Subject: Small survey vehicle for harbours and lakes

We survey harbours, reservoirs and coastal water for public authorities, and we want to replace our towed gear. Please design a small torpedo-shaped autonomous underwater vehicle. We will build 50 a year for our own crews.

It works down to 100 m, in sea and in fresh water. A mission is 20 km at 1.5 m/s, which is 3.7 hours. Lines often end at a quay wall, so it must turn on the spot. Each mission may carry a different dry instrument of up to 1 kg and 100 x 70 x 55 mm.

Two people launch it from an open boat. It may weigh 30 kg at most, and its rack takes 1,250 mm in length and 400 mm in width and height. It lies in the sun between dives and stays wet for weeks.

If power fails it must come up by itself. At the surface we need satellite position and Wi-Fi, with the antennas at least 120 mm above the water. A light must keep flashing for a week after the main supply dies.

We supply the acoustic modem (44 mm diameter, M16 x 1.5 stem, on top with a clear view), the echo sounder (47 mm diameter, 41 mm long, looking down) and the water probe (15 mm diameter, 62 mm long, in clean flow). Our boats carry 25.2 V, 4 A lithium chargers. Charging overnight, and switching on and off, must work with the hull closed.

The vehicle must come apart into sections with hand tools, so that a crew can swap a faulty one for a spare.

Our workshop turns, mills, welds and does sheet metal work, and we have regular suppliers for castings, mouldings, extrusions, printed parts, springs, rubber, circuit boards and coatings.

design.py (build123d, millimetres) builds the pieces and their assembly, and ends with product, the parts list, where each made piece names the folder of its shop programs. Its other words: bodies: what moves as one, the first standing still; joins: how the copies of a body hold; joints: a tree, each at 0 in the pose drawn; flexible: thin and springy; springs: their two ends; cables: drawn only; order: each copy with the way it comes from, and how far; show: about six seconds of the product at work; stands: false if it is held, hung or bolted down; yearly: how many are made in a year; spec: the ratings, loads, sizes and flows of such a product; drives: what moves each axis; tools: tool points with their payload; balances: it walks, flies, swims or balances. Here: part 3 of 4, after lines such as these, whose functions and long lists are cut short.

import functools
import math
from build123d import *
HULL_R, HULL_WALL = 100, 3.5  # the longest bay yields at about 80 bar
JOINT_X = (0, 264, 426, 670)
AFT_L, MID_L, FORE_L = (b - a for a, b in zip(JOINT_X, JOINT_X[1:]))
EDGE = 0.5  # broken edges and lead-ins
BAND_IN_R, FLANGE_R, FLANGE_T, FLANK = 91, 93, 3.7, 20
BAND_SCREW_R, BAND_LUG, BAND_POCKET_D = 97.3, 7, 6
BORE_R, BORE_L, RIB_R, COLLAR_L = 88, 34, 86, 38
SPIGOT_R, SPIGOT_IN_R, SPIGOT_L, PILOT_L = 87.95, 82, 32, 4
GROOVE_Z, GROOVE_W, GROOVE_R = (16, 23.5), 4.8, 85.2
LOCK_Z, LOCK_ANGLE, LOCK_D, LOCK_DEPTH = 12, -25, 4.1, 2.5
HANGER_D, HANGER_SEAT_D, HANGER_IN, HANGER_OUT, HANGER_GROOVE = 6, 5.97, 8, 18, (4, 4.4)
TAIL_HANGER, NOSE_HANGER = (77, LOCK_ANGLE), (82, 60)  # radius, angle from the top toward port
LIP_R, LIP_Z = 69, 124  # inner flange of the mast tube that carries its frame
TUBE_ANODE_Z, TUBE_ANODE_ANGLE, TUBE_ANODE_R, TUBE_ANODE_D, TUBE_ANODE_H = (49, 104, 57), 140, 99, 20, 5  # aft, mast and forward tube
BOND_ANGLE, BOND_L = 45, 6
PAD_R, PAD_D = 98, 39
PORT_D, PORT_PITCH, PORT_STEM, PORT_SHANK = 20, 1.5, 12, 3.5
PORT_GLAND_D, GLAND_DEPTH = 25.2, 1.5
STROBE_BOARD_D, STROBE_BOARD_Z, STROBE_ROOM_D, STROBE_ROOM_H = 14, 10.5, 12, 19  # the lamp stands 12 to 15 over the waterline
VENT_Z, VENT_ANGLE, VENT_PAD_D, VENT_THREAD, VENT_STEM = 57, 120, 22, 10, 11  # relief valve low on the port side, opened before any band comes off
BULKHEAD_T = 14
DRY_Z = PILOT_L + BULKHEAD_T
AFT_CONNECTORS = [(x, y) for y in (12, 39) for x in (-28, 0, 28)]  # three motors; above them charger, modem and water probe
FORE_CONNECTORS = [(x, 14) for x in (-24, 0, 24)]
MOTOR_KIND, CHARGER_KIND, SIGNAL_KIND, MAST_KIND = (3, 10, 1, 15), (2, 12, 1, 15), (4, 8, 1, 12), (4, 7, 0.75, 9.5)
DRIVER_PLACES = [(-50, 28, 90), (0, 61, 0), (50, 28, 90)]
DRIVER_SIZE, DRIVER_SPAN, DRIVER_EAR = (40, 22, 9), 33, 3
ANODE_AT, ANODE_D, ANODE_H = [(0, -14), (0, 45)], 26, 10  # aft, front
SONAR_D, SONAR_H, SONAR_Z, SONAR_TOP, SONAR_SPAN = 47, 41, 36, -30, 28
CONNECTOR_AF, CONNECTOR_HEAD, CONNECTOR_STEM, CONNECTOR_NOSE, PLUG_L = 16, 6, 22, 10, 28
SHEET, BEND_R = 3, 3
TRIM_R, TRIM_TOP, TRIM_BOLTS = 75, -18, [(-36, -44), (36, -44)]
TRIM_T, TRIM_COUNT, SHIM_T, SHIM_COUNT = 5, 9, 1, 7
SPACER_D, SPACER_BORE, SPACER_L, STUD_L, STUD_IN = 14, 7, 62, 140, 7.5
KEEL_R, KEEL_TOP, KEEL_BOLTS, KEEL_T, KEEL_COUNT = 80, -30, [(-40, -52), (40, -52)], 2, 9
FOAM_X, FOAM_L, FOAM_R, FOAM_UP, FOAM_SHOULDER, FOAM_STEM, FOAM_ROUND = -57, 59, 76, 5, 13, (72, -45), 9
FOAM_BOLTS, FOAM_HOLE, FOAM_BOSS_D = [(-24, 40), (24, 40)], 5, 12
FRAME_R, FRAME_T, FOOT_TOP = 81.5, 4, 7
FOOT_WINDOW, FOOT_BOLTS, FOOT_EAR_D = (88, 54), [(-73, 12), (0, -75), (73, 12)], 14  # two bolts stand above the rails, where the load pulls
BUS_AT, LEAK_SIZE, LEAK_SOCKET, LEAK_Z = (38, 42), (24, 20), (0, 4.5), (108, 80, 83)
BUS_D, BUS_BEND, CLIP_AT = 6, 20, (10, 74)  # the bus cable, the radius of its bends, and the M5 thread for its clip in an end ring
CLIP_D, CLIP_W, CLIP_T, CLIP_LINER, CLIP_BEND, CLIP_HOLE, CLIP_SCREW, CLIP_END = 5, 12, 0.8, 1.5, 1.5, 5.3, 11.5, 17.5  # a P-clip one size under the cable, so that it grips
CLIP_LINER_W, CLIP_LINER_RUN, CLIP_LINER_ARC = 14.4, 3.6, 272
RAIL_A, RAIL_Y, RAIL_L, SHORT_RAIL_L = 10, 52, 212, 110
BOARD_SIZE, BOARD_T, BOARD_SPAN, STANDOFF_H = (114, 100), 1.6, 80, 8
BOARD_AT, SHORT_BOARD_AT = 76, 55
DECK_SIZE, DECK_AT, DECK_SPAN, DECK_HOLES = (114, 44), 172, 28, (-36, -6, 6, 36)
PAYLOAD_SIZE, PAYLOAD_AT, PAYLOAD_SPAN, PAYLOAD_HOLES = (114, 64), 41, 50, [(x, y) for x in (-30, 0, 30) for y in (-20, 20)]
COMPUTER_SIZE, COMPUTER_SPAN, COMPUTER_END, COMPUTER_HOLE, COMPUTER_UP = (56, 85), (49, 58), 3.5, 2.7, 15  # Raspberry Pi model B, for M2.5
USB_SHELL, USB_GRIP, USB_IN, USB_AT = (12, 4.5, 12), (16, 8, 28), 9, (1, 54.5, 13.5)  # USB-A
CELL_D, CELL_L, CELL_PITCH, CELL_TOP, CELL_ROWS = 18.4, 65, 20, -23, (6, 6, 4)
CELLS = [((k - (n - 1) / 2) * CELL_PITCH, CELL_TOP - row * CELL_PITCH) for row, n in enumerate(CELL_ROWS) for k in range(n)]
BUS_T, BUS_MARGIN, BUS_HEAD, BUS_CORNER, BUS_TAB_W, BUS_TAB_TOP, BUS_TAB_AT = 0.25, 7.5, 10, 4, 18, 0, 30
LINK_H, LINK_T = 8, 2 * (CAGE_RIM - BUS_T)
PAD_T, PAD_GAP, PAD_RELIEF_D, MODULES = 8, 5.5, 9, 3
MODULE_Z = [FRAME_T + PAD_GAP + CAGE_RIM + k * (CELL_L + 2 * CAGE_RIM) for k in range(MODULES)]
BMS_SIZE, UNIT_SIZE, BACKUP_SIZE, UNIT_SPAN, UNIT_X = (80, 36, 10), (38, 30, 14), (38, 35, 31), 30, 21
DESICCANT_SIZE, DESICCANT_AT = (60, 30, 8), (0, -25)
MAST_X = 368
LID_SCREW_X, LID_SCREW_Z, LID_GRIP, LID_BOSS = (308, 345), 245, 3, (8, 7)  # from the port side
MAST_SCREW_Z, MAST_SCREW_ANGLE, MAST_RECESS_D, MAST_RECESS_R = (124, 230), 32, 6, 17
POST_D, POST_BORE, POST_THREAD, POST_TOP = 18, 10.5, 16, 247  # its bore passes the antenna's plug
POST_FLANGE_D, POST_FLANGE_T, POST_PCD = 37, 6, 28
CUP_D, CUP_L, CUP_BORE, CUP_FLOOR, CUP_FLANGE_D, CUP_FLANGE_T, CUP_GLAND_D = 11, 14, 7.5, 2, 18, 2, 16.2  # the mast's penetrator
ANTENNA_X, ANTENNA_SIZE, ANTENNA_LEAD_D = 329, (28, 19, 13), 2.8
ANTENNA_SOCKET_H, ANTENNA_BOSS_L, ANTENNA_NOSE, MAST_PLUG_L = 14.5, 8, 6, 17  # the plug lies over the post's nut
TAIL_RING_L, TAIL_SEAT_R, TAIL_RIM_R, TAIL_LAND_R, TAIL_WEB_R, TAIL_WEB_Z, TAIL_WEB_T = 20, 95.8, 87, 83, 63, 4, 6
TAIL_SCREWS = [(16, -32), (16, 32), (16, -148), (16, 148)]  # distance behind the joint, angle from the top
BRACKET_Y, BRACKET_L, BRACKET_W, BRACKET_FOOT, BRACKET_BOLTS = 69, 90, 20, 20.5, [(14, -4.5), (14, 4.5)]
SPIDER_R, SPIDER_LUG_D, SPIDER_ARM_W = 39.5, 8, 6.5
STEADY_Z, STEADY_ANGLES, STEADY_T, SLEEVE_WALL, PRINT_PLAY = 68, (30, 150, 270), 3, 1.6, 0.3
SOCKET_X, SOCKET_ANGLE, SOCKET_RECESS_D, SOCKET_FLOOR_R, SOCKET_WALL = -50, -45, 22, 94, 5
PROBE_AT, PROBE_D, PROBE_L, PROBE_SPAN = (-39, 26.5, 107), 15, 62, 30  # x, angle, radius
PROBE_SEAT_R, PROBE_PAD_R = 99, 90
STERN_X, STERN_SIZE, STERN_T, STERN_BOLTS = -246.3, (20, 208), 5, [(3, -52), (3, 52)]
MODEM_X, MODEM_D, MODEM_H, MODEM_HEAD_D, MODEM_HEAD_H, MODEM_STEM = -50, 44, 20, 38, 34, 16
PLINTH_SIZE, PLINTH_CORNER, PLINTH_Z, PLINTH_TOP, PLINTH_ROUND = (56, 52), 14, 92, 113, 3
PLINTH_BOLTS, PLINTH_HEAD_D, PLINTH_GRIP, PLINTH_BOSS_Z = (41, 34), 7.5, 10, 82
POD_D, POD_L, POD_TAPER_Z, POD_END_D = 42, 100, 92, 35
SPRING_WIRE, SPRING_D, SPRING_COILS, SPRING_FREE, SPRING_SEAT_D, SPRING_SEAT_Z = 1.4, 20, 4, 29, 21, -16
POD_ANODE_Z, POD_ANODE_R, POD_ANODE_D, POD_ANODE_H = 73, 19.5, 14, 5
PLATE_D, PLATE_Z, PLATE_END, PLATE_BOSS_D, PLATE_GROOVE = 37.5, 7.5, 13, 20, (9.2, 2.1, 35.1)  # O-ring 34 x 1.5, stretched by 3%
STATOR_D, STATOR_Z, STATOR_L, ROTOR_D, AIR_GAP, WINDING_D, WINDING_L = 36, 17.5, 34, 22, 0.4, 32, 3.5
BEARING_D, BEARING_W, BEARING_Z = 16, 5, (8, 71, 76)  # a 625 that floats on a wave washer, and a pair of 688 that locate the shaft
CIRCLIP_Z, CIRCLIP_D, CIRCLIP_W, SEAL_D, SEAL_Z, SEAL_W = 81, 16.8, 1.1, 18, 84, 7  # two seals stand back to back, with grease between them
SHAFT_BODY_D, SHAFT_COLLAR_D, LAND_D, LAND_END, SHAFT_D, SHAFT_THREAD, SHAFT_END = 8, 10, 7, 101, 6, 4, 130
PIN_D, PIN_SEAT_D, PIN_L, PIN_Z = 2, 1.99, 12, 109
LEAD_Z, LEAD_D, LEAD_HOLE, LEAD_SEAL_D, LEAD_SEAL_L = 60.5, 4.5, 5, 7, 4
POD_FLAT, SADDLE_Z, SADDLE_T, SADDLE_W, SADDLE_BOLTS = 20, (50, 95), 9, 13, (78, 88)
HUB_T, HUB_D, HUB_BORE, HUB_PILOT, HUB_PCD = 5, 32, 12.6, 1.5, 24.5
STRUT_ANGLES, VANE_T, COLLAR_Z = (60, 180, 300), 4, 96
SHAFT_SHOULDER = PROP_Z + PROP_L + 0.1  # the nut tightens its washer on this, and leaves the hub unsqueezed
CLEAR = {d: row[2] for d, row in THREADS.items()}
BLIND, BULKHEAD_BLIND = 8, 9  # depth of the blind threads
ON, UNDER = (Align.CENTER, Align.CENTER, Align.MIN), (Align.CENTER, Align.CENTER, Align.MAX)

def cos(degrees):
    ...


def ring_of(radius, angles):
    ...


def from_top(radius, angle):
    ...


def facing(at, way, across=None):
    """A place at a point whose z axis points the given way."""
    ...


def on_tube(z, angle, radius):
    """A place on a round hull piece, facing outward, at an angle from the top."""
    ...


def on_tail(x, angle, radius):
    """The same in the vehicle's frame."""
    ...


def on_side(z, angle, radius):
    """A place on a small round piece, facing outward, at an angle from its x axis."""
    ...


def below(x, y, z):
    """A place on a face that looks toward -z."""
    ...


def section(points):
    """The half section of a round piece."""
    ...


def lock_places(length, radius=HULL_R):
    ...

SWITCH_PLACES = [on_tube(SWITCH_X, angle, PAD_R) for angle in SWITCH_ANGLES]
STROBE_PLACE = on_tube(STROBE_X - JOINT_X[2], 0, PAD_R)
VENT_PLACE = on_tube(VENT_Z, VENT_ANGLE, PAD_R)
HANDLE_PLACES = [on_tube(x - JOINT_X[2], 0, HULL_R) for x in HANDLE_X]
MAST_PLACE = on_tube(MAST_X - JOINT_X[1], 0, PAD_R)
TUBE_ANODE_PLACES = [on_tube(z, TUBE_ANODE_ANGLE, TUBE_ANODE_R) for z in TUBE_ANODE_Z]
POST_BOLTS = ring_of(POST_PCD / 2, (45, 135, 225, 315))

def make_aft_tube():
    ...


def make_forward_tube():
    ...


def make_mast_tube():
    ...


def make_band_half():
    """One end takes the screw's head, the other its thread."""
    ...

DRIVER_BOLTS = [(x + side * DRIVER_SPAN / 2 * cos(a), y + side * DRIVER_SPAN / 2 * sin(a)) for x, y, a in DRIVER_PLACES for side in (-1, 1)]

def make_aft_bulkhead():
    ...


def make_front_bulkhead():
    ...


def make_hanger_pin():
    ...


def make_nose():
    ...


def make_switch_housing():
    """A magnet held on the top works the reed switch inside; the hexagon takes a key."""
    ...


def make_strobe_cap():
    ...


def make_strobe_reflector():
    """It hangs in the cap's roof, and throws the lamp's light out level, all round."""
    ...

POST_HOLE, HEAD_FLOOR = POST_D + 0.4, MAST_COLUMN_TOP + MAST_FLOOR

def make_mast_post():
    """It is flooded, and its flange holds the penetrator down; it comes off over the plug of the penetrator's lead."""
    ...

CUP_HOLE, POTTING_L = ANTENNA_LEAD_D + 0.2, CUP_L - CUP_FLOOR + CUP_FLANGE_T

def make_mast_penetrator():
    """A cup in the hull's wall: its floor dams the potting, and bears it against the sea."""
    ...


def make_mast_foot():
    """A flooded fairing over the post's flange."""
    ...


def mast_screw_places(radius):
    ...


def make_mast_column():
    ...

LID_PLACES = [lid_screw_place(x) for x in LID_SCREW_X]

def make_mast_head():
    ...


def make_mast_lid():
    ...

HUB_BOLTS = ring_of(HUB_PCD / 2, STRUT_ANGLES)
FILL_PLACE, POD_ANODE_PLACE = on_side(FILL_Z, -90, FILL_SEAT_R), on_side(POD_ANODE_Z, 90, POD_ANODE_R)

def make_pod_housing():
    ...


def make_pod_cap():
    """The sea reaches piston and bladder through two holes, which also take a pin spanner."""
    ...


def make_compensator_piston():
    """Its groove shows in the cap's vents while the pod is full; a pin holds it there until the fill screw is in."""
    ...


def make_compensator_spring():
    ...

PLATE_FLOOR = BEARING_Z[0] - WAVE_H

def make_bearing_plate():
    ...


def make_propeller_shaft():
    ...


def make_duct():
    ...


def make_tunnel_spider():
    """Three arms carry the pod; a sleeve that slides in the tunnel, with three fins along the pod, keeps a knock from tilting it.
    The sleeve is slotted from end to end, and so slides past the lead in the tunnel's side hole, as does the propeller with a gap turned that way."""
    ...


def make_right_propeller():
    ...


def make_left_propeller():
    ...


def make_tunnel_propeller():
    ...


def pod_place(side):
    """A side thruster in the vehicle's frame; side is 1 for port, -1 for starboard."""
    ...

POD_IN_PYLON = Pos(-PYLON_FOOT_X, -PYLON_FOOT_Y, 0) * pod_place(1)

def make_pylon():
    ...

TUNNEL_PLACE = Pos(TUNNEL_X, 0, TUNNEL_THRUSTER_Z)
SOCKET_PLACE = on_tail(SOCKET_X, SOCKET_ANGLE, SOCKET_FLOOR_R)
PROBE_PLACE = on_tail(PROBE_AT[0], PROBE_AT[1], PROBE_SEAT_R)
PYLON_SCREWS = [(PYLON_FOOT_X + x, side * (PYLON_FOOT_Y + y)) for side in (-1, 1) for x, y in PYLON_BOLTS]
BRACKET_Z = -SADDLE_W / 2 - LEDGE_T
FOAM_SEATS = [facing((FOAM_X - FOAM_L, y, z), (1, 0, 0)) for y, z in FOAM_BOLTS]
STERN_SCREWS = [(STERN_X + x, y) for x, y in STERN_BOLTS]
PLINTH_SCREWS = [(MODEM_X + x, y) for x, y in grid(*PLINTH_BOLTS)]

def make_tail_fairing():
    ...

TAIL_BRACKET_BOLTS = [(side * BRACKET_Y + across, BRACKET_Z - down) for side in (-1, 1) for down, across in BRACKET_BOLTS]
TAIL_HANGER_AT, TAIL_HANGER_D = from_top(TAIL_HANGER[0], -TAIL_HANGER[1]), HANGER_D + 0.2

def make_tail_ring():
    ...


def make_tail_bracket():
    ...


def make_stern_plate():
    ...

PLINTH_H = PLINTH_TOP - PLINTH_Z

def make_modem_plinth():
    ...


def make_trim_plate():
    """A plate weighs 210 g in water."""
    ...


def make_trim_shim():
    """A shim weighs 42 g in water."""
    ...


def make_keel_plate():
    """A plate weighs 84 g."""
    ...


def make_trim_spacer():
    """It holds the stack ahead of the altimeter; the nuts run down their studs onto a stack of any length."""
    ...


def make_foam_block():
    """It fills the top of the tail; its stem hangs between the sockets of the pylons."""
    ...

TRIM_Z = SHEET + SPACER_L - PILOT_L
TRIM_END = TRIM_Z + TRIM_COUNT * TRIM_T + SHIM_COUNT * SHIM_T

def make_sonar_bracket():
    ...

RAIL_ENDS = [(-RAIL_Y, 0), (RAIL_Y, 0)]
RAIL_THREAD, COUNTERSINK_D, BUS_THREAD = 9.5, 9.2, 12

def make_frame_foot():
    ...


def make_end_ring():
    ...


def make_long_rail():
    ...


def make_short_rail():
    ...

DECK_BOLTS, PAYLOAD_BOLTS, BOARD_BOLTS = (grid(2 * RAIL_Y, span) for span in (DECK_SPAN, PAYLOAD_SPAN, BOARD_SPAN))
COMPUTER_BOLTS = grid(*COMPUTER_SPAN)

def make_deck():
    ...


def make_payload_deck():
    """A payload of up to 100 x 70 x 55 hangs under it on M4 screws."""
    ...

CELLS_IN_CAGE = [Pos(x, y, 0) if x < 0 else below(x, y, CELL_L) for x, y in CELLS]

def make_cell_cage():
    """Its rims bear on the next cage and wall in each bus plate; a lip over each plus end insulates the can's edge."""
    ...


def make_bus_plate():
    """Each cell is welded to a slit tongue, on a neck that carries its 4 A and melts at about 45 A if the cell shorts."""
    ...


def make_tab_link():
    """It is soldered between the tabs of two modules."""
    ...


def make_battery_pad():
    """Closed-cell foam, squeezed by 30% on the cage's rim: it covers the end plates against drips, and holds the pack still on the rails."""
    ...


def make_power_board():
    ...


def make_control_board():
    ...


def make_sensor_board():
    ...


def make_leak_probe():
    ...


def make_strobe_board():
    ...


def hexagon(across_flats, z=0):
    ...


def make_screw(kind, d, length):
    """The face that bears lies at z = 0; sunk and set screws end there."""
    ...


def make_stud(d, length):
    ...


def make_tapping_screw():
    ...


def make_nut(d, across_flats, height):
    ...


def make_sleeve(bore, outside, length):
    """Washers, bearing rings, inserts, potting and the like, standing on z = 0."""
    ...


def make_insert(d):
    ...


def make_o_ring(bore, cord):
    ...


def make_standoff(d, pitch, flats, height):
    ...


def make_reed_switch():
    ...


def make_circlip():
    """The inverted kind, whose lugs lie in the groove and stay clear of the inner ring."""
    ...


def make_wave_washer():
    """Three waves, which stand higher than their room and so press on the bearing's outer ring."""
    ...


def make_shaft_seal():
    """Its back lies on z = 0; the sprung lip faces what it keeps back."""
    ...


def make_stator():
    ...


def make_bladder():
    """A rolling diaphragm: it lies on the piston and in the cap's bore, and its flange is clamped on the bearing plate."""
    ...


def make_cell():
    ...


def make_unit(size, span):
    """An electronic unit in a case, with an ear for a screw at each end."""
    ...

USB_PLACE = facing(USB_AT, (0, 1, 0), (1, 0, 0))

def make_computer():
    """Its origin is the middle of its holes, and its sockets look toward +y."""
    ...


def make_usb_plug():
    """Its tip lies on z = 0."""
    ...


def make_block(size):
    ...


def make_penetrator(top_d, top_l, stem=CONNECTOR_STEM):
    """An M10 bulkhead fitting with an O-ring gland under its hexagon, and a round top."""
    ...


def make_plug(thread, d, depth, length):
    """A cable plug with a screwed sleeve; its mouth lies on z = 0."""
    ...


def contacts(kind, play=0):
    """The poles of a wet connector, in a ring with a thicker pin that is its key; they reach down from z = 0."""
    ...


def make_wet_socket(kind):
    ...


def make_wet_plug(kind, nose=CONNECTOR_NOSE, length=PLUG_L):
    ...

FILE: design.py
ANTENNA_SOCKET = facing((ANTENNA_SIZE[0] / 2, 0, ANTENNA_SOCKET_H), (1, 0, 0), (0, 0, 1))


def make_antenna():
    """Its wet socket looks forward from a boss."""
    with BuildPart() as antenna:
        add(make_block(ANTENNA_SIZE))
        with Locations(ANTENNA_SOCKET):
            Cylinder(MAST_KIND[3] / 2, ANTENNA_BOSS_L, align=UNDER)
            Cylinder(MAST_KIND[1] / 2, ANTENNA_NOSE, align=ON)
            with Locations((0, 0, ANTENNA_NOSE)):
                add(contacts(MAST_KIND, 0.1), mode=Mode.SUBTRACT)
    return antenna.part


CLIP_AXIS, CLIP_TOP = CLIP_T + CLIP_LINER + CLIP_D / 2, 2 * CLIP_T + 0.2


def make_clip_band():
    """It lies on z = 0, with the cable along y and its screw toward +x."""
    loop, bend, upper = CLIP_AXIS - CLIP_T / 2, CLIP_BEND + CLIP_T / 2, CLIP_TOP - CLIP_T / 2
    fall = math.degrees(math.asin((CLIP_AXIS - upper - bend) / (loop + bend)))
    knee = (loop + bend) * cos(fall)
    with BuildPart() as band:
        with BuildLine(Plane.XZ) as path:
            Line((CLIP_END, CLIP_T / 2), (0, CLIP_T / 2))
            CenterArc((0, CLIP_AXIS), loop, -90, -270 - fall)
            CenterArc((knee, upper + bend), bend, 180 - fall, 90 + fall)
            Line((knee, upper), (CLIP_END, upper))
        with BuildSketch(Plane(origin=(CLIP_END, 0, CLIP_T / 2), x_dir=(0, 1, 0), z_dir=(-1, 0, 0))):
            Rectangle(CLIP_W, CLIP_T)
        sweep(path=path.line)
        with Locations((CLIP_SCREW, 0)):
            Hole(CLIP_HOLE / 2)
        fillet(band.edges().filter_by(Axis.Z).group_by(Axis.X)[-1], 0.4 * CLIP_W)
    return band.part


def make_clip_liner():
    """A rubber channel that grips the band's edges."""
    with BuildPart() as liner:
        with BuildSketch(Plane.YZ) as channel:
            with Locations((0, CLIP_LINER / 2)):
                Rectangle(CLIP_LINER_W, CLIP_LINER + 2 * CLIP_T)
            with Locations((0, CLIP_T / 2)):
                Rectangle(CLIP_W + 0.1, CLIP_T + 0.1, mode=Mode.SUBTRACT)
                Rectangle(CLIP_W - 4, 2 * CLIP_T, align=(Align.CENTER, Align.MAX), mode=Mode.SUBTRACT)
        extrude(amount=CLIP_LINER_RUN)
        revolve(channel.sketch, Axis((0, 0, CLIP_AXIS), (0, 1, 0)), CLIP_LINER_ARC)
        split(bisect_by=Plane.XY)
    return liner.part


BUS_SOCKET = (15, 3, 9, 9)  # across flats, height of the hexagon, length ahead of it and behind
BUS_PLUG_D, BUS_PLUG_L = 15, 34


def make_bus_socket():
    flats, high, ahead, behind = BUS_SOCKET
    with BuildPart() as socket:
        extrude(hexagon(flats), high)
        Cylinder(BUS_THREAD / 2, high + ahead, align=ON)
        Cylinder(BUS_THREAD / 2, behind, align=UNDER)
    return socket.part


# The charging socket goes in from inside, with its lead and plug on, and a slotted ring holds it in its recess
CHARGE_THREAD, CHARGE_PITCH, CHARGE_STEM, CHARGE_AF, CHARGE_FLANGE = 10, 0.75, 14, 13, 3  # M10 x 0.75
CHARGE_RING_D, CHARGE_RING_H, CHARGE_RING_SLOT = 12.4, 3, 1


def make_charge_socket():
    with BuildPart() as socket:
        Cylinder(CHARGE_THREAD / 2, CHARGE_RING_H, align=ON)
        Cylinder(CHARGE_THREAD / 2, CHARGE_STEM, align=UNDER)
        extrude(hexagon(CHARGE_AF, -SOCKET_WALL), -CHARGE_FLANGE)
        extrude(hexagon(4, CHARGE_RING_H), -2, mode=Mode.SUBTRACT)
    return socket.part


def make_socket_ring():
    with BuildPart() as ring:
        Cylinder(CHARGE_RING_D / 2, CHARGE_RING_H, align=ON)
        Hole(CHARGE_THREAD / 2)
        with Locations((0, 0, CHARGE_RING_H)):
            Box(2 * CHARGE_RING_D, CHARGE_RING_SLOT, CHARGE_RING_SLOT, align=UNDER, mode=Mode.SUBTRACT)
    return ring.part


def make_modem():
    with BuildPart() as modem:
        Cylinder(MODEM_D / 2, MODEM_H, align=ON)
        Cylinder(MODEM_HEAD_D / 2, MODEM_HEAD_H, align=ON)
        fillet(modem.edges().sort_by(Axis.Z)[-1], 4)
        Cylinder(MODEM_STEM / 2, MODEM_STEM, align=UNDER)
    return modem.part


def make_ct_probe():
    """It lies along x, over a foot on z = 0."""
    r, lift = PROBE_D / 2, PROBE_AT[2] - PROBE_SEAT_R
    with BuildPart() as body:
        revolve(section([(0, -PROBE_L / 2), (r - 2, -PROBE_L / 2), (r, 3 - PROBE_L / 2), (r, PROBE_L / 4), (r - 0.8, PROBE_L / 4), (r - 0.8, PROBE_L / 2 - 3),
                         (r - 3, PROBE_L / 2), (0, PROBE_L / 2)]), Axis.Z)
    with BuildPart() as probe:
        with Locations(facing((0, 0, lift), (1, 0, 0))):
            add(body.part)
        Box(PROBE_SPAN + 7, PROBE_D - 6, lift, align=ON)
        with Locations((-PROBE_SPAN / 2, 0), (PROBE_SPAN / 2, 0)):
            Hole(3 / 2, BLIND)
    return probe.part


def make_altimeter():
    with BuildPart() as sonar:
        Cylinder(SONAR_D / 2, SONAR_H, align=UNDER)
        fillet(sonar.edges().sort_by(Axis.Z)[0], 3)
        with Locations((-SONAR_SPAN / 2, 0), (SONAR_SPAN / 2, 0)):
            Hole(3 / 2, BLIND)
    return sonar.part


# ---------------------------------------------------------------- places in the product: the nose points toward -y

VEHICLE = Pos(0, 0, HULL_R) * Rot(0, 0, -90)
AHEAD = [VEHICLE * facing((x, 0, 0), (1, 0, 0), (0, 1, 0)) for x in JOINT_X]
ASTERN = [VEHICLE * facing((x, 0, 0), (-1, 0, 0), (0, -1, 0)) for x in JOINT_X]
FLIP, HALF_TURN = Rot(180, 0, 0), Rot(0, 0, 180)


def level(frame, z, y):
    """A level place on a frame, with its y toward the frame's foot."""
    return frame * facing((0, y, FRAME_T + z), (0, 1, 0), (1, 0, 0))


def spread(places, points, z=0):
    return [place * Pos(x, y, z) for place in places for x, y in points]


def raised(places, z):
    return [place * Pos(0, 0, z) for place in places]


BULKHEADS = [AHEAD[0], ASTERN[3]]
BANDS = [joint * turn for joint in AHEAD for turn in (Pos(), HALF_TURN)]
BAND_SCREWS = [band * facing((BAND_LUG, BAND_SCREW_R, 0), (1, 0, 0)) for band in BANDS]
BOND_SCREWS = [band * on_tube(0, BOND_ANGLE, FLANGE_R + BOND_L) for band in BANDS]
TUBE_ANODES = [joint * place for joint, place in zip(AHEAD, TUBE_ANODE_PLACES)]
JOINT_RINGS = [joint * Pos(0, 0, z + GROOVE_W / 2) for joint in (AHEAD[0], ASTERN[1], AHEAD[2], ASTERN[3]) for z in GROOVE_Z]
LOCK_SCREWS = [joint * place for joint, length in ((AHEAD[0], AFT_L), (AHEAD[2], FORE_L)) for place in lock_places(length, SPIGOT_R - LOCK_DEPTH + 12)]
HANGERS = [ASTERN[0] * Pos(*TAIL_HANGER_AT), AHEAD[3] * Pos(*from_top(*NOSE_HANGER))]

HANGER_SCREWS = raised([VEHICLE * on_tail(-LOCK_Z, *TAIL_HANGER[::-1]), AHEAD[3] * on_tube(LOCK_Z, *NOSE_HANGER[::-1])], HANGER_GROOVE[0] / 2 + 16)
SWITCHES, STROBE, MAST = [AHEAD[0] * place for place in SWITCH_PLACES], AHEAD[2] * STROBE_PLACE, AHEAD[1] * MAST_PLACE
RELIEF_VALVE = AHEAD[2] * VENT_PLACE
PORT_RINGS = raised([*SWITCHES, STROBE], -GLAND_DEPTH / 2)
REEDS = raised(SWITCHES, -PORT_STEM)
STROBE_BOARD = STROBE * Pos(0, 0, STROBE_BOARD_Z - BOARD_T)
HANDLE_PLUGS = raised([AHEAD[2] * place for place in HANDLE_PLACES], -1)
MAST_BOLTS = spread([MAST], POST_BOLTS, POST_FLANGE_T)
MAST_SCREWS = [VEHICLE * place for place in mast_screw_places(POST_D / 2 + 8)]
LID_SCREWS = [VEHICLE * place for place in LID_PLACES]
ANTENNA = VEHICLE * Pos(ANTENNA_X, 0, HEAD_FLOOR)
MAST_PLUG = ANTENNA * ANTENNA_SOCKET * Pos(0, 0, EDGE)
MAST_INSERTS = [VEHICLE * place for place in mast_screw_places(MAST_RECESS_R)] + raised(LID_SCREWS, -LID_GRIP)

FITTINGS = [b * below(x, y, PILOT_L) for b, points in zip(BULKHEADS, (AFT_CONNECTORS, FORE_CONNECTORS)) for x, y in points]
CONNECTORS, DEPTH_SENSOR, SPARE_PORT = [*FITTINGS[:6], FITTINGS[7]], FITTINGS[6], FITTINGS[8]
FITTING_RINGS = raised([*FITTINGS, RELIEF_VALVE], 0.55)
CHARGE_SOCKET = VEHICLE * SOCKET_PLACE * Rot(0, 0, 90)  # a flat of its flange faces the foam
FITTING_NUTS = [place * Pos(0, 0, -BULKHEAD_T) * FLIP for place in FITTINGS]
WET_PLUGS = raised(CONNECTORS, CONNECTOR_HEAD + EDGE)
ANODES = [b * below(*at, PILOT_L) for b, at in zip(BULKHEADS, ANODE_AT)]
DRIVERS = [AHEAD[0] * Pos(x, y, DRY_Z) * Rot(0, 0, a) for x, y, a in DRIVER_PLACES]
DRIVER_SCREWS = spread([AHEAD[0]], DRIVER_BOLTS, DRY_Z + DRIVER_EAR)

FRAMES = [AHEAD[0] * Pos(0, 0, DRY_Z), ASTERN[3] * Pos(0, 0, DRY_Z), ASTERN[1] * Pos(0, 0, -LIP_Z)]  # aft, forward, mast section
END_RINGS = [frame * Pos(0, 0, FRAME_T + length) for frame, length in zip(FRAMES, (RAIL_L, RAIL_L, SHORT_RAIL_L))]
RAILS = spread(FRAMES, RAIL_ENDS, FRAME_T)
RAIL_SCREWS = [place * FLIP for place in spread(FRAMES, RAIL_ENDS, 0.1)]
FOOT_SCREWS, RING_SCREWS = spread(FRAMES, FOOT_BOLTS, FRAME_T), spread(END_RINGS, RAIL_ENDS, FRAME_T)
BOARDS = [level(frame, z, RAIL_A / 2 + STANDOFF_H) for frame, z in zip(FRAMES, (BOARD_AT, BOARD_AT, SHORT_BOARD_AT))]
STANDOFFS, TALL_STANDOFFS = spread(BOARDS, BOARD_BOLTS, -STANDOFF_H), spread(BOARDS[2:], COMPUTER_BOLTS, BOARD_T)
STANDOFF_NUTS = [place * FLIP for place in spread(BOARDS[2:], COMPUTER_BOLTS)]
COMPUTER = BOARDS[2] * Pos(0, 0, BOARD_T + COMPUTER_UP)
BOARD_SCREWS, COMPUTER_SCREWS = spread(BOARDS, BOARD_BOLTS, BOARD_T), spread([COMPUTER], COMPUTER_BOLTS, BOARD_T)
USB_PLUG = COMPUTER * USB_PLACE * Pos(0, 0, -USB_IN)
DECKS = [level(frame, DECK_AT, RAIL_A / 2) for frame in FRAMES[:2]]
DECK_SCREWS = spread(DECKS, DECK_BOLTS, SHEET)
PAYLOAD_DECK = level(FRAMES[1], PAYLOAD_AT, -RAIL_A / 2 - SHEET)
PAYLOAD_SCREWS = [place * FLIP for place in spread([PAYLOAD_DECK], PAYLOAD_BOLTS)]
BMS, IMU, BACKUP = DECKS[0] * Pos(0, 0, SHEET), DECKS[1] * Pos(UNIT_X, 0, SHEET), DECKS[1] * Pos(-UNIT_X, 0, SHEET)
UNIT_SCREWS = spread(DECKS[:1], [(x, 0) for x in DECK_HOLES[::3]], SHEET + DRIVER_EAR) + spread(DECKS[1:], [(x, 0) for x in DECK_HOLES], SHEET + DRIVER_EAR)
BILGE = math.sqrt((HULL_R - HULL_WALL) ** 2 - (LEAK_SIZE[1] / 2) ** 2)  # a probe lies on the floor of each tube, where about 15 ml of water in its bay reach it
LEAK_PROBES = [frame * facing((0, -BILGE, z), (0, 1, 0), (0, 0, -1)) for frame, z in zip(FRAMES, LEAK_Z)]
BUS_SOCKETS = spread(END_RINGS[1:], [BUS_AT], FRAME_T)
BUS_PLUGS = raised(BUS_SOCKETS, BUS_SOCKET[1] + 1)
CLIP_Z = CLIP_AT[1] - CLIP_SCREW
CLIPS = [ring * facing((CLIP_AT[0], CLIP_Z, 0), (0, 0, -1), (0, 1, 0)) for ring in END_RINGS[::2]]  # on the inner faces of the aft and the mast frame's ring
CLIP_WASHERS = spread(CLIPS, [(CLIP_SCREW, 0)], CLIP_TOP)

CAGES = [FRAMES[0] * Pos(0, 0, z) for z in MODULE_Z]
CELL_PLACES = [cage * place for cage in CAGES for place in CELLS_IN_CAGE]
BUS_PLATES = [cage * Pos(0, 0, z) * turn for cage in CAGES for z in (-BUS_T, CELL_L) for turn in (Pos(), Pos(0, 0, BUS_T) * Rot(0, 180, 0))]
TAB_LINKS = spread(CAGES[:-1], [(side * BUS_TAB_AT, BUS_TAB_TOP - LINK_H / 2) for side in (1, -1)], CELL_L + BUS_T)
PADS = [FRAMES[0] * Pos(0, 0, FRAME_T + z - (PAD_T - PAD_GAP) / 2) for z in (0, RAIL_L - PAD_GAP)]

TRIM_STUDS, TRIM_SPACERS = (spread([AHEAD[3]], TRIM_BOLTS, z - PILOT_L) for z in (STUD_L - STUD_IN, SHEET))
TRIM_PLATES = [AHEAD[3] * Pos(0, 0, TRIM_Z + k * TRIM_T) for k in range(TRIM_COUNT)]
TRIM_SHIMS = [AHEAD[3] * Pos(0, 0, TRIM_Z + TRIM_COUNT * TRIM_T + k * SHIM_T) for k in range(SHIM_COUNT)]
TRIM_WASHERS = spread([AHEAD[3]], TRIM_BOLTS, TRIM_END)
KEEL_PLATES = [END_RINGS[2] * Pos(0, 0, FRAME_T + k * KEEL_T) for k in range(KEEL_COUNT)]
KEEL_SCREWS, KEEL_NUTS = [place * FLIP for place in spread(END_RINGS[2:], KEEL_BOLTS)], spread(KEEL_PLATES[-1:], KEEL_BOLTS, KEEL_T)
FOAM = AHEAD[0] * Pos(0, 0, FOAM_X - FOAM_L)
FOAM_WASHERS = spread([FOAM], FOAM_BOLTS, FOAM_L)
SONAR_MOUNT = AHEAD[3] * facing((0, SONAR_TOP + SHEET, -PILOT_L), (-1, 0, 0), (0, -1, 0))
SONAR = AHEAD[3] * facing((0, SONAR_TOP, SONAR_Z), (0, 1, 0), (1, 0, 0))
SONAR_SCREWS = spread([SONAR], [(-SONAR_SPAN / 2, 0), (SONAR_SPAN / 2, 0)], SHEET)

BRACKETS = [VEHICLE * facing((-TAIL_WEB_Z, side * BRACKET_Y, BRACKET_Z), (0, 1, 0), (0, 0, -1)) for side in (-1, 1)]
BRACKET_SCREWS = spread([ASTERN[0]], TAIL_BRACKET_BOLTS, TAIL_WEB_Z + SHEET)
FAIRING_SCREWS = [VEHICLE * on_tail(-back, angle, HULL_R - 1) for back, angle in TAIL_SCREWS]
PLINTH = VEHICLE * Pos(MODEM_X, 0, PLINTH_Z)
MODEM = PLINTH * Pos(0, 0, PLINTH_H)
INSERTS = spread([VEHICLE], PLINTH_SCREWS, PLINTH_Z) + spread([VEHICLE], STERN_SCREWS, -STERN_T / 2) + [VEHICLE * seat for seat in FOAM_SEATS]
STERN_WASHERS = raised(INSERTS[4:6], STERN_T)
PROBE = VEHICLE * PROBE_PLACE
PROBE_SCREWS = [PROBE * below(side * PROBE_SPAN / 2, 0, PROBE_PAD_R - PROBE_SEAT_R) for side in (-1, 1)]

PODS = [VEHICLE * pod_place(-1), VEHICLE * pod_place(1), VEHICLE * TUNNEL_PLACE]  # starboard, port, tunnel
FRONT_BEARINGS, BEARINGS = raised(PODS, BEARING_Z[0]), [pod * Pos(0, 0, z) for pod in PODS for z in BEARING_Z[1:]]
HUB_SCREWS = spread(PODS, HUB_BOLTS, POD_L + HUB_T - 0.05)
PINS = [pod * on_side(PIN_Z, 0, -PIN_L / 2) for pod in PODS]
LEAD_SEALS = [pod * on_side(LEAD_Z, 0, POD_FLAT - LEAD_SEAL_L) for pod in PODS]
FILL_WASHERS, POD_ANODES = ([pod * place for pod in PODS] for place in (FILL_PLACE, POD_ANODE_PLACE))
SADDLE_SCREWS = [pod * on_side(z, 0, POD_FLAT + SADDLE_T) for pod in PODS[:2] for z in SADDLE_BOLTS]
TENON_SCREWS = [VEHICLE * below(x, y, BRACKET_Z - SHEET) for x, y in PYLON_SCREWS]
SPIDER_SCREWS = [place * FLIP for place in spread(PODS[2:], ring_of(SPIDER_R, STRUT_ANGLES), POD_L)]

if __name__ == "__main__":
    band_half, hanger_pin, switch_housing, tab_link, wave_washer = make_band_half(), make_hanger_pin(), make_switch_housing(), make_tab_link(), make_wave_washer()
    trim_plate, trim_shim, trim_spacer, keel_plate = make_trim_plate(), make_trim_shim(), make_trim_spacer(), make_keel_plate()
    frame_foot, end_ring, long_rail, short_rail, deck = make_frame_foot(), make_end_ring(), make_long_rail(), make_short_rail(), make_deck()
    cell_cage, cell, bus_plate, battery_pad, leak_probe = make_cell_cage(), make_cell(), make_bus_plate(), make_battery_pad(), make_leak_probe()
    pod_housing, pod_cap, bearing_plate, shaft, duct = make_pod_housing(), make_pod_cap(), make_bearing_plate(), make_propeller_shaft(), make_duct()
    stator, bladder, circlip, shaft_seal, pylon = make_stator(), make_bladder(), make_circlip(), make_shaft_seal(), make_pylon()
    tail_bracket, bus_socket, tapping_screw = make_tail_bracket(), make_bus_socket(), make_tapping_screw()
    piston, spring, clip_band, clip_liner = make_compensator_piston(), make_compensator_spring(), make_clip_band(), make_clip_liner()
    assembly = Compound(children=[
        AHEAD[0] * make_aft_tube(),  # Aft tube-1
        AHEAD[1] * make_mast_tube(),  # Mast tube-1
        AHEAD[2] * make_forward_tube(),  # Forward tube-1
        AHEAD[3] * make_nose(),  # Nose-1
        BULKHEADS[0] * make_aft_bulkhead(),  # Aft bulkhead-1
        BULKHEADS[1] * make_front_bulkhead(),  # Front bulkhead-1
        *[p * band_half for p in BANDS],  # Band half
        *[p * make_screw("cap", 3, 16) for p in BAND_SCREWS],  # Band screw
        *[p * make_screw("set", 4, BOND_L) for p in BOND_SCREWS],  # Bonding screw
        *[p * make_sleeve(CLEAR[4], TUBE_ANODE_D, TUBE_ANODE_H) for p in TUBE_ANODES],  # Tube anode
        *[p * make_screw("button", 4, 12) for p in raised(TUBE_ANODES, TUBE_ANODE_H)],  # Tube anode screw
        *[p * make_o_ring(2 * GROOVE_R, 3.55) for p in JOINT_RINGS],  # Joint O-ring
        *[p * make_screw("set", 4, 12) for p in LOCK_SCREWS],  # Lock screw
        *[p * hanger_pin for p in HANGERS],  # Hanger pin
        *[p * make_screw("set", 4, 16) for p in HANGER_SCREWS],  # Hanger screw
        *[p * make_screw("set", 4, 5) for p in HANDLE_PLUGS],  # Handle plug
        *[p * switch_housing for p in SWITCHES],  # Switch housing
        *[p * make_reed_switch() for p in REEDS],  # Reed switch
        STROBE * make_strobe_cap(),  # Strobe cap-1
        STROBE_BOARD * make_strobe_board(),  # Strobe board-1
        STROBE * Pos(0, 0, STROBE_ROOM_H) * make_strobe_reflector(),  # Strobe reflector-1
        *[p * make_o_ring(20, 2) for p in PORT_RINGS],  # Port O-ring

        MAST * Pos(0, 0, -GLAND_DEPTH / 2) * make_o_ring(11, 2),  # Mast O-ring-1
        MAST * make_mast_penetrator(),  # Mast penetrator-1
        MAST * make_mast_post(),  # Mast post-1
        *[p * make_screw("cap", 5, 12) for p in MAST_BOLTS],  # Mast bolt
        VEHICLE * make_mast_foot(),  # Mast foot-1
        VEHICLE * make_mast_column(),  # Mast column-1
        VEHICLE * make_mast_head(),  # Mast head-1
        VEHICLE * make_mast_lid(),  # Mast lid-1
        *[p * make_insert(3) for p in MAST_INSERTS],  # Mast insert
        *[p * make_screw("set", 3, 8) for p in MAST_SCREWS],  # Mast screw
        *[p * make_screw("button", 3, 8) for p in LID_SCREWS],  # Lid screw
        VEHICLE * Pos(MAST_X, 0, HEAD_FLOOR) * make_nut(POST_THREAD, 24, 8),  # Mast nut-1
        MAST * Pos(0, 0, CUP_FLANGE_T - POTTING_L) * make_sleeve(ANTENNA_LEAD_D, CUP_BORE - 0.06, POTTING_L),  # Mast seal-1
        ANTENNA * make_antenna(),  # Antenna-1
        MAST_PLUG * make_wet_plug(MAST_KIND, ANTENNA_NOSE, MAST_PLUG_L),  # Mast plug-1

        *[p * make_wet_socket(MOTOR_KIND) for p in CONNECTORS[:3]],  # Motor connector
        CONNECTORS[3] * make_wet_socket(CHARGER_KIND),  # Charger connector-1
        *[p * make_wet_socket(SIGNAL_KIND) for p in CONNECTORS[4:]],  # Bulkhead connector
        DEPTH_SENSOR * make_penetrator(13, 5),  # Depth sensor-1
        SPARE_PORT * make_penetrator(12, 1),  # Blanking plug-1
        RELIEF_VALVE * make_penetrator(12, 3, VENT_STEM),  # Relief valve-1
        *[p * make_o_ring(10, 1.5) for p in FITTING_RINGS],  # Fitting O-ring
        *[p * make_nut(10, 16, 5) for p in FITTING_NUTS],  # Fitting nut
        *[p * make_wet_plug(MOTOR_KIND) for p in WET_PLUGS[:3]],  # Motor plug
        WET_PLUGS[3] * make_wet_plug(CHARGER_KIND),  # Charger plug-1
        *[p * make_wet_plug(SIGNAL_KIND) for p in WET_PLUGS[4:]],  # Wet plug
        *[p * make_sleeve(CLEAR[5], ANODE_D, ANODE_H) for p in ANODES],  # Anode
        *[p * make_screw("cap", 5, 16) for p in raised(ANODES, ANODE_H)],  # Anode screw
        *[p * make_unit(DRIVER_SIZE, DRIVER_SPAN) for p in DRIVERS],  # Motor controller
        *[p * make_screw("button", 3, 10) for p in DRIVER_SCREWS],  # Controller screw

        *[p * frame_foot for p in FRAMES],  # Frame foot
        *[p * long_rail for p in RAILS[:4]],  # Long rail
        *[p * short_rail for p in RAILS[4:]],  # Short rail
        *[p * end_ring for p in END_RINGS],  # End ring
        *[p * make_screw("sunk", 4, 12) for p in RAIL_SCREWS],  # Rail screw
        *[p * make_screw("button", 4, 10) for p in FOOT_SCREWS],  # Frame screw
        *[p * make_screw("button", 4, 12) for p in RING_SCREWS],  # Ring screw
        *[p * cell_cage for p in CAGES],  # Cell cage
        *[p * cell for p in CELL_PLACES],  # Cell
        *[p * bus_plate for p in BUS_PLATES],  # Bus plate
        *[p * tab_link for p in TAB_LINKS],  # Tab link
        *[p * battery_pad for p in PADS],  # Battery pad
        BOARDS[0] * make_power_board(),  # Power board-1
        BOARDS[1] * make_sensor_board(),  # Sensor board-1
        BOARDS[2] * make_control_board(),  # Control board-1
        COMPUTER * make_computer(),  # Computer-1
        USB_PLUG * make_usb_plug(),  # USB plug-1
        *[p * make_standoff(3, 0.5, 5.5, STANDOFF_H) for p in STANDOFFS],  # Standoff
        *[p * make_standoff(2.5, 0.45, 5, COMPUTER_UP) for p in TALL_STANDOFFS],  # Tall standoff
        *[p * make_nut(2.5, 5, 2) for p in STANDOFF_NUTS],  # Standoff nut
        *[p * make_screw("button", 2.5, 6) for p in COMPUTER_SCREWS],  # Computer screw
        *[p * make_screw("button", 3, 6) for p in BOARD_SCREWS],  # Board screw
        *[p * deck for p in DECKS],  # Deck
        *[p * make_screw("button", 3, 8) for p in DECK_SCREWS],  # Deck screw
        PAYLOAD_DECK * make_payload_deck(),  # Payload deck-1
        *[p * make_screw("button", 3, 10) for p in PAYLOAD_SCREWS],  # Payload deck screw
        BMS * make_unit(BMS_SIZE, 2 * DECK_HOLES[-1]),  # Battery protection-1
        IMU * make_unit(UNIT_SIZE, UNIT_SPAN),  # Inertial unit-1
        BACKUP * make_unit(BACKUP_SIZE, UNIT_SPAN),  # Backup battery-1
        *[p * make_screw("button", 3, 6) for p in UNIT_SCREWS],  # Unit screw
        BULKHEADS[1] * Pos(*DESICCANT_AT, DRY_Z) * make_block(DESICCANT_SIZE),  # Desiccant-1
        *[p * leak_probe for p in LEAK_PROBES],  # Leak probe
        *[p * bus_socket for p in BUS_SOCKETS],  # Bus socket
        *[p * make_plug(BUS_THREAD, BUS_PLUG_D, BUS_SOCKET[2] - 1, BUS_PLUG_L) for p in BUS_PLUGS],  # Bus plug
        *[p * clip_band for p in CLIPS],  # Clip band
        *[p * clip_liner for p in CLIPS],  # Clip liner
        *[p * make_sleeve(5.3, 10, 1) for p in CLIP_WASHERS],  # Clip washer
        *[p * make_screw("button", 5, 8) for p in raised(CLIP_WASHERS, 1)],  # Clip screw

        *[p * make_stud(6, STUD_L) for p in TRIM_STUDS],  # Trim stud
        *[p * trim_spacer for p in TRIM_SPACERS],  # Trim spacer
        *[p * trim_plate for p in TRIM_PLATES],  # Trim plate
        *[p * trim_shim for p in TRIM_SHIMS],  # Trim shim
        *[p * make_sleeve(6.4, 12, 1.6) for p in TRIM_WASHERS],  # Trim washer
        *[p * make_nut(6, 10, 7) for p in raised(TRIM_WASHERS, 1.6)],  # Trim nut
        *[p * keel_plate for p in KEEL_PLATES],  # Keel plate
        *[p * make_screw("button", 6, 30) for p in KEEL_SCREWS],  # Keel screw
        *[p * make_nut(6, 10, 5.2) for p in KEEL_NUTS],  # Keel nut
        FOAM * make_foam_block(),  # Foam block-1
        *[p * make_sleeve(4.3, 12, 1) for p in FOAM_WASHERS],  # Foam washer
        *[p * make_screw("cap", 4, 65) for p in raised(FOAM_WASHERS, 1)],  # Foam screw
        SONAR_MOUNT * make_sonar_bracket(),  # Sonar bracket-1
        SONAR * make_altimeter(),  # Altimeter-1
        *[p * make_screw("button", 3, 8) for p in SONAR_SCREWS],  # Altimeter screw

        ASTERN[0] * make_tail_ring(),  # Tail ring-1
        *[p * tail_bracket for p in BRACKETS],  # Tail bracket
        *[p * make_screw("button", 4, 10) for p in BRACKET_SCREWS],  # Bracket screw
        VEHICLE * make_tail_fairing(),  # Tail fairing-1
        *[p * make_screw("set", 4, 12) for p in FAIRING_SCREWS],  # Fairing screw
        *[p * make_insert(4) for p in INSERTS],  # Insert
        PLINTH * make_modem_plinth(),  # Modem plinth-1
        *[p * make_screw("cap", 4, 16) for p in raised(INSERTS[:4], PLINTH_GRIP)],  # Plinth screw
        MODEM * make_modem(),  # Acoustic modem-1
        PROBE * make_ct_probe(),  # Water probe-1
        *[p * make_screw("cap", 3, 16) for p in PROBE_SCREWS],  # Probe screw
        CHARGE_SOCKET * make_charge_socket(),  # Charging socket-1
        CHARGE_SOCKET * make_socket_ring(),  # Socket ring-1
        VEHICLE * Pos(STERN_X, 0, -STERN_T / 2) * make_stern_plate(),  # Stern plate-1
        *[p * make_sleeve(4.3, 9, 0.8) for p in STERN_WASHERS],  # Stern washer
        *[p * make_screw("button", 4, 12) for p in raised(STERN_WASHERS, 0.8)],  # Stern screw

        *[p * pod_housing for p in PODS],  # Pod housing
        *[p * stator for p in PODS],  # Stator
        *[p * make_sleeve(SHAFT_BODY_D, ROTOR_D, STATOR_L) for p in raised(PODS, STATOR_Z)],  # Rotor
        *[p * shaft for p in PODS],  # Propeller shaft
        *[p * make_sleeve(9.1, BEARING_D, BEARING_W) for p in FRONT_BEARINGS],  # Front bearing outer ring
        *[p * make_sleeve(5, 8.5, BEARING_W) for p in FRONT_BEARINGS],  # Front bearing inner ring
        *[p * wave_washer for p in raised(PODS, PLATE_FLOOR)],  # Wave washer
        *[p * make_sleeve(11.1, BEARING_D, BEARING_W) for p in BEARINGS],  # Bearing outer ring
        *[p * make_sleeve(8, 10.6, BEARING_W) for p in BEARINGS],  # Bearing inner ring
        *[p * circlip for p in raised(PODS, CIRCLIP_Z + 0.05)],  # Circlip
        *[p * FLIP * shaft_seal for p in raised(PODS, SEAL_Z + SEAL_W)],  # Shaft seal
        *[p * shaft_seal for p in raised(PODS, SEAL_Z + SEAL_W)],  # Sea seal
        *[p * bearing_plate for p in PODS],  # Bearing plate
        *[p * make_o_ring(PLATE_GROOVE[2], 1.5) for p in raised(PODS, PLATE_GROOVE[0] + PLATE_GROOVE[1] / 2)],  # Plate O-ring
        *[p * bladder for p in PODS],  # Bladder
        *[p * piston for p in PODS],  # Compensator piston
        *[p * spring for p in raised(PODS, SPRING_SEAT_Z)],  # Compensator spring
        *[p * pod_cap for p in PODS],  # Pod cap
        *[p * make_sleeve(LEAD_D, LEAD_SEAL_D - 0.06, LEAD_SEAL_L - EDGE) for p in LEAD_SEALS],  # Lead seal
        *[p * make_sleeve(4.3, 9, 0.8) for p in FILL_WASHERS],  # Fill washer
        *[p * make_screw("button", 4, 6) for p in raised(FILL_WASHERS, 0.8)],  # Fill screw
        *[p * make_sleeve(CLEAR[4], POD_ANODE_D, POD_ANODE_H) for p in POD_ANODES],  # Pod anode
        *[p * make_screw("button", 4, 12) for p in raised(POD_ANODES, POD_ANODE_H)],  # Pod anode screw
        *[p * duct for p in PODS[:2]],  # Duct
        PODS[2] * make_tunnel_spider(),  # Tunnel spider-1
        *[p * make_screw("sunk", 3, 10) for p in HUB_SCREWS],  # Hub screw
        *[p * make_sleeve(0, PIN_D, PIN_L) for p in PINS],  # Drive pin

        PODS[0] * make_right_propeller(),  # Right propeller-1
        PODS[1] * make_left_propeller(),  # Left propeller-1
        PODS[2] * HALF_TURN * make_tunnel_propeller(),  # Tunnel propeller-1
        *[p * make_sleeve(4.3, 9, 0.8) for p in raised(PODS, SHAFT_SHOULDER)],  # Propeller washer
        *[p * make_nut(SHAFT_THREAD, 7, 5) for p in raised(PODS, SHAFT_SHOULDER + 0.8)],  # Propeller nut
        *[p * POD_IN_PYLON.inverse() * pylon for p in PODS[:2]],  # Pylon
        *[p * make_screw("cap", 4, 16) for p in SADDLE_SCREWS],  # Pod screw
        *[p * make_screw("cap", 4, 16) for p in TENON_SCREWS],  # Pylon screw
        *[p * tapping_screw for p in SPIDER_SCREWS],  # Spider screw
    ])


# ---------------------------------------------------------------- the product

def point(place, x=0, y=0, z=0):
    return [round(v, 3) for v in (place * Pos(x, y, z)).position]


def way(place, x=0, y=0, z=1):
    return [round(v, 6) for v in (place * Pos(x, y, z)).position - place.position]


def copies(name, first, last=None):
    return [f"{name}-{k}" for k in range(first, (last or first) + 1)]


def put(names, direction=None, travel=40):
    return {"put": names, "from": direction, "travel": travel} if direction else {"put": names}


def fit(name, places, first, last=None, travel=25):
    """Steps that bring copies in along their own axes; those that are parallel share a step."""
    ways = {}
    for k in range(first, (last or first) + 1):
        ways.setdefault(tuple(way(places[k - 1])), []).append(f"{name}-{k}")
    return [put(names, list(direction), travel) for direction, names in ways.items()]


def stretch(names):
    return {"put": names, "in_place": "opened"}


def poured(names):
    return {"put": names, "in_place": "poured"}


def group(name, *steps):
    return {"group": name, "steps": list(steps)}


def made(folder, material, finish, **more):
    return {"folder": folder, "material": material, "finish": finish, **more}


def bought(name, material, finish, grams, *threads):
    return {"bought": name, "material": material, "finish": finish, "grams": grams, **({"threads": list(threads)} if threads else {})}


def stainless(name, finish="stainless steel"):
    return {"bought": name, "material": SEA_STEEL, "finish": finish}


def o_ring(size):
    return {"bought": f"ORING {size}", "material": "rubber NBR", "finish": "black rubber"}


def thread(male, d, pitch, start, end, x=0, y=0):
    return {"male": male, "d": d, "pitch": pitch, "from": [x, y, start], "to": [x, y, end]}


def wet_socket(kind, amps):
    poles, d, pitch, _ = kind
    return bought(f"wet-mate bulkhead connector M10, keyed, {poles} poles, {amps} A, 100 bar, for a sleeve M{d}", SEA_STEEL, "stainless steel", 24, STEM_THREAD,
                  thread(True, d, pitch, CONNECTOR_HEAD, CONNECTOR_HEAD + CONNECTOR_NOSE))


def wet_plug(kind, amps, grams, nose=CONNECTOR_NOSE):
    poles, d, pitch, _ = kind
    return bought(f"wet-mate cable plug, moulded on its lead, keyed, {poles} poles, {amps} A, with locking sleeve M{d}", ACETAL, "black plastic", grams,
                  thread(False, d, pitch, 0, nose - EDGE))


def port_thread(place):
    return {"male": False, "d": PORT_D, "pitch": PORT_PITCH, "from": point(place, z=-PORT_SHANK), "to": point(place, z=-PORT_STEM)}


def cable(d, finish, *corners, bend=None):
    """A cable from corner to corner, bent as gently as its straights allow, or within the length bend of each corner."""
    points = [Vector(c) for c in corners]
    runs = [b - a for a, b in zip(points, points[1:])]
    marks = [(points[0], runs[0])]
    for k, (before, after) in enumerate(zip(runs, runs[1:])):
        reach = min(before.length * (0.98 if k == 0 else 0.49), after.length * (0.98 if k == len(runs) - 2 else 0.49), bend or 8 * d)
        marks += [(points[k + 1] - before.normalized() * reach, before), (points[k + 1] + after.normalized() * reach, after)]
    marks.append((points[-1], runs[-1]))
    marks = [m for k, m in enumerate(marks) if k in (0, len(marks) - 1) or min((m[0] - o[0]).length for o in (marks[k - 1], marks[-1])) > 2]
    return {"d": d, "finish": finish, "through": [["hull", [round(v, 2) for v in at], [round(v, 4) for v in run.normalized()]] for at, run in marks]}


def inboard(x, y, z):
    return point(VEHICLE, x, y, z)


def drop(board, socket, height):
    """The last two corners of a lead that comes down into a socket."""
    return point(board, *socket, height), point(board, *socket, BOARD_T)


def through_clip(k, port, starboard):
    """The corners of a bus cable, so far to either side of its clip."""
    return [Vector(point(CLIPS[k], z=CLIP_AXIS)) + Vector(way(VEHICLE, 0, y, 0)) for y in (port, -starboard)]


def into_plug(k, run):
    return point(WET_PLUGS[k], z=PLUG_L + run), point(WET_PLUGS[k], z=PLUG_L)


def from_fitting(k, run):
    return point(FITTINGS[k], z=-CONNECTOR_STEM), point(FITTINGS[k], z=-CONNECTOR_STEM - run)


def from_driver(k, along, across, run):
    return point(DRIVERS[k], along, across, DRIVER_SIZE[2]), point(DRIVERS[k], along, across, DRIVER_SIZE[2] + run)


def tab(k, run=0):
    """A point at the tab of a bus plate, or a run from it along the pack."""
    return point(FRAMES[0], BUS_TAB_AT * (1 - 2 * (k % 2)), BUS_TAB_TOP - 4, MODULE_Z[k // 4] + CELL_L * (k % 4 // 2) + run)


def leak_lead(k, socket):
    """It is taped up the tube's wall, clear of the frame that slides past."""
    wall = [point(FRAMES[k], -x, y, LEAK_Z[k]) for x, y in ring_of(HULL_R - HULL_WALL - 1.5, (-79, -53, -27, 0, 26))]
    return cable(2, "white plastic", point(LEAK_PROBES[k], *LEAK_SOCKET, BOARD_T + 1), *wall, *drop(BOARDS[k], socket, 28))


ALUMINIUM, SHEET_ALUMINIUM, SEA_STEEL, ACETAL = "aluminium 6061-T6", "aluminium 5052-H32", "stainless steel 316", "acetal (POM)"
YELLOW, RED, BLACK, BLACK_PLASTIC, LEAD, BUS_LEAD = "#ffd61e paint", "#f0202a paint", "#1a1a1c paint", "#1c1c1e plastic", "black rubber", "#6a3fa0 plastic"
BUS_DROP = CLIP_Z - RAIL_A / 2 - STANDOFF_H  # from the height of the clips to the boards
MOTOR = "frameless brushless motor 36 x 34, bore 8, 24 V 150 W, 0.3 N m, 3500 rpm"
P_CLIP = "P-clip 5 mm, band 12 wide, rubber-lined steel, M5"
STEM_THREAD = thread(True, 10, 1.5, 0, -CONNECTOR_STEM)
VENT_PORT_THREAD = {"male": False, "d": VENT_THREAD, "pitch": 1.5, "from": point(VENT_PLACE), "to": point(VENT_PLACE, z=RIB_R - PAD_R)}
PORT_STEM_THREAD = thread(True, PORT_D, PORT_PITCH, -PORT_SHANK, -PORT_STEM)
FORWARD, AFTWARD, UP, DOWN = way(VEHICLE, 1, 0, 0), way(VEHICLE, -1, 0, 0), [0, 0, 1], [0, 0, -1]
AXES = ["starboard propeller", "port propeller", "tunnel propeller"]
PROPELLERS = ["Right propeller-1", "Left propeller-1", "Tunnel propeller-1"]
BAND_GRIPS = [("Tail ring-1", "Aft tube-1"), ("Aft tube-1", "Mast tube-1"), ("Mast tube-1", "Forward tube-1"), ("Forward tube-1", "Nose-1")]


def bearing(k, name="Bearing"):
    return [f"{name} outer ring-{k}", f"{name} inner ring-{k}"]


def thruster_steps(k):
    """The rear bearings are pushed on by their inner rings while the shaft is backed from ahead, and the two seals go on last, over a sleeve."""
    pod = PODS[k - 1]
    aft, fore = way(pod), way(pod, z=-1)
    last = [put(copies("Pylon", k), way(pod, 1, 0, 0)), *fit("Pod screw", SADDLE_SCREWS, 2 * k - 1, 2 * k, 16)] if k < 3 else propeller_steps(k, "Tunnel spider-1")
    return [
        group(f"rotor {k}", put(copies("Propeller shaft", k)), put(copies("Rotor", k), fore, 50), put(bearing(k, "Front bearing"), fore, 10)),
        group(f"plate {k}", put(copies("Bearing plate", k)), put(copies("Wave washer", k), aft, 10), stretch(copies("Plate O-ring", k))),
        group(f"thruster {k}", put(copies("Pod housing", k)), put(copies("Stator", k), fore, 70), put([f"@rotor {k}"], fore, 140),
              put(bearing(2 * k - 1), aft, 60), put(bearing(2 * k), aft, 60), stretch(copies("Circlip", k)), put([f"@plate {k}"], fore, 20),
              *[put(copies(name, k), fore, 30) for name in ("Bladder", "Compensator piston", "Compensator spring", "Pod cap")],
              put(copies("Shaft seal", k), aft, 50), put(copies("Sea seal", k), aft, 45), poured(copies("Lead seal", k)),
              *fit("Fill washer", FILL_WASHERS, k), *fit("Fill screw", FILL_WASHERS, k), *fit("Pod anode", POD_ANODES, k), *fit("Pod anode screw", POD_ANODES, k),
              *fit("Drive pin", PINS, k, travel=15), *last)]


def propeller_steps(k, hub):
    """Duct and propeller slide off the shaft, then leave straight astern."""
    path = [way(PODS[k - 1], z=SHAFT_END - (COLLAR_Z if k < 3 else STEADY_Z) + 3), way(VEHICLE, -120, 0, 0)]
    return [{"put": [hub], "path": path}, *fit("Hub screw", HUB_SCREWS, 3 * k - 2, 3 * k, 45), {"put": [PROPELLERS[k - 1]], "path": path},
            *fit("Propeller washer", PODS, k), *fit("Propeller nut", PODS, k)]


def rails(k):
    return copies("Long rail", 2 * k - 1, 2 * k) if k < 3 else copies("Short rail", 1, 2)


def frame_group(k):
    return group(f"frame {k}", put(copies("Frame foot", k)), put(rails(k), way(FRAMES[k - 1])), *fit("Rail screw", RAIL_SCREWS, 2 * k - 1, 2 * k))


def frame_steps(k):
    return [put([f"@frame {k}"], way(FRAMES[k - 1]), 170), *fit("Frame screw", FOOT_SCREWS, 3 * k - 2, 3 * k)]


def ring_steps(k):
    return [*fit("End ring", END_RINGS, k), *fit("Ring screw", RING_SCREWS, 2 * k - 1, 2 * k)]


def clip_steps(k):
    """The clip is closed round its bus cable first."""
    return [put([f"Clip band-{k}", f"Clip liner-{k}"], way(CLIPS[k - 1]), 15), *fit("Clip washer", CLIP_WASHERS, k, travel=15), *fit("Clip screw", CLIP_WASHERS, k, travel=15)]


def anode_steps(k):
    return [*fit("Tube anode", TUBE_ANODES, k), *fit("Tube anode screw", TUBE_ANODES, k)]


def probe_step(k):
    return {"put": copies("Leak probe", k), "path": [way(VEHICLE, 0, 0, 30), way(VEHICLE, -170, 0, 0)]}


def board_steps(k, board):
    return [*fit("Standoff", STANDOFFS, 4 * k - 3, 4 * k), put([board], UP), *fit("Board screw", BOARD_SCREWS, 4 * k - 3, 4 * k)]


def deck_steps(k):
    return [put(copies("Deck", k), UP), *fit("Deck screw", DECK_SCREWS, 4 * k - 3, 4 * k)]


def module_group(k):
    """Each cell goes in plus end first, up to its lip."""
    cells = [(f"Cell-{(k - 1) * len(CELLS) + n}", x) for n, (x, _) in enumerate(CELLS, 1)]
    return group(f"module {k}", put(copies("Cell cage", k)), put([name for name, x in cells if x < 0], AFTWARD, 70), put([name for name, x in cells if x > 0], FORWARD, 70),
                 put(copies("Bus plate", 4 * k - 3, 4 * k - 2), AFTWARD, 10), put(copies("Bus plate", 4 * k - 1, 4 * k), FORWARD, 10))


def stack_steps(name, count, direction, travel):
    return [put([plate], direction, travel) for plate in copies(name, 1, count)]
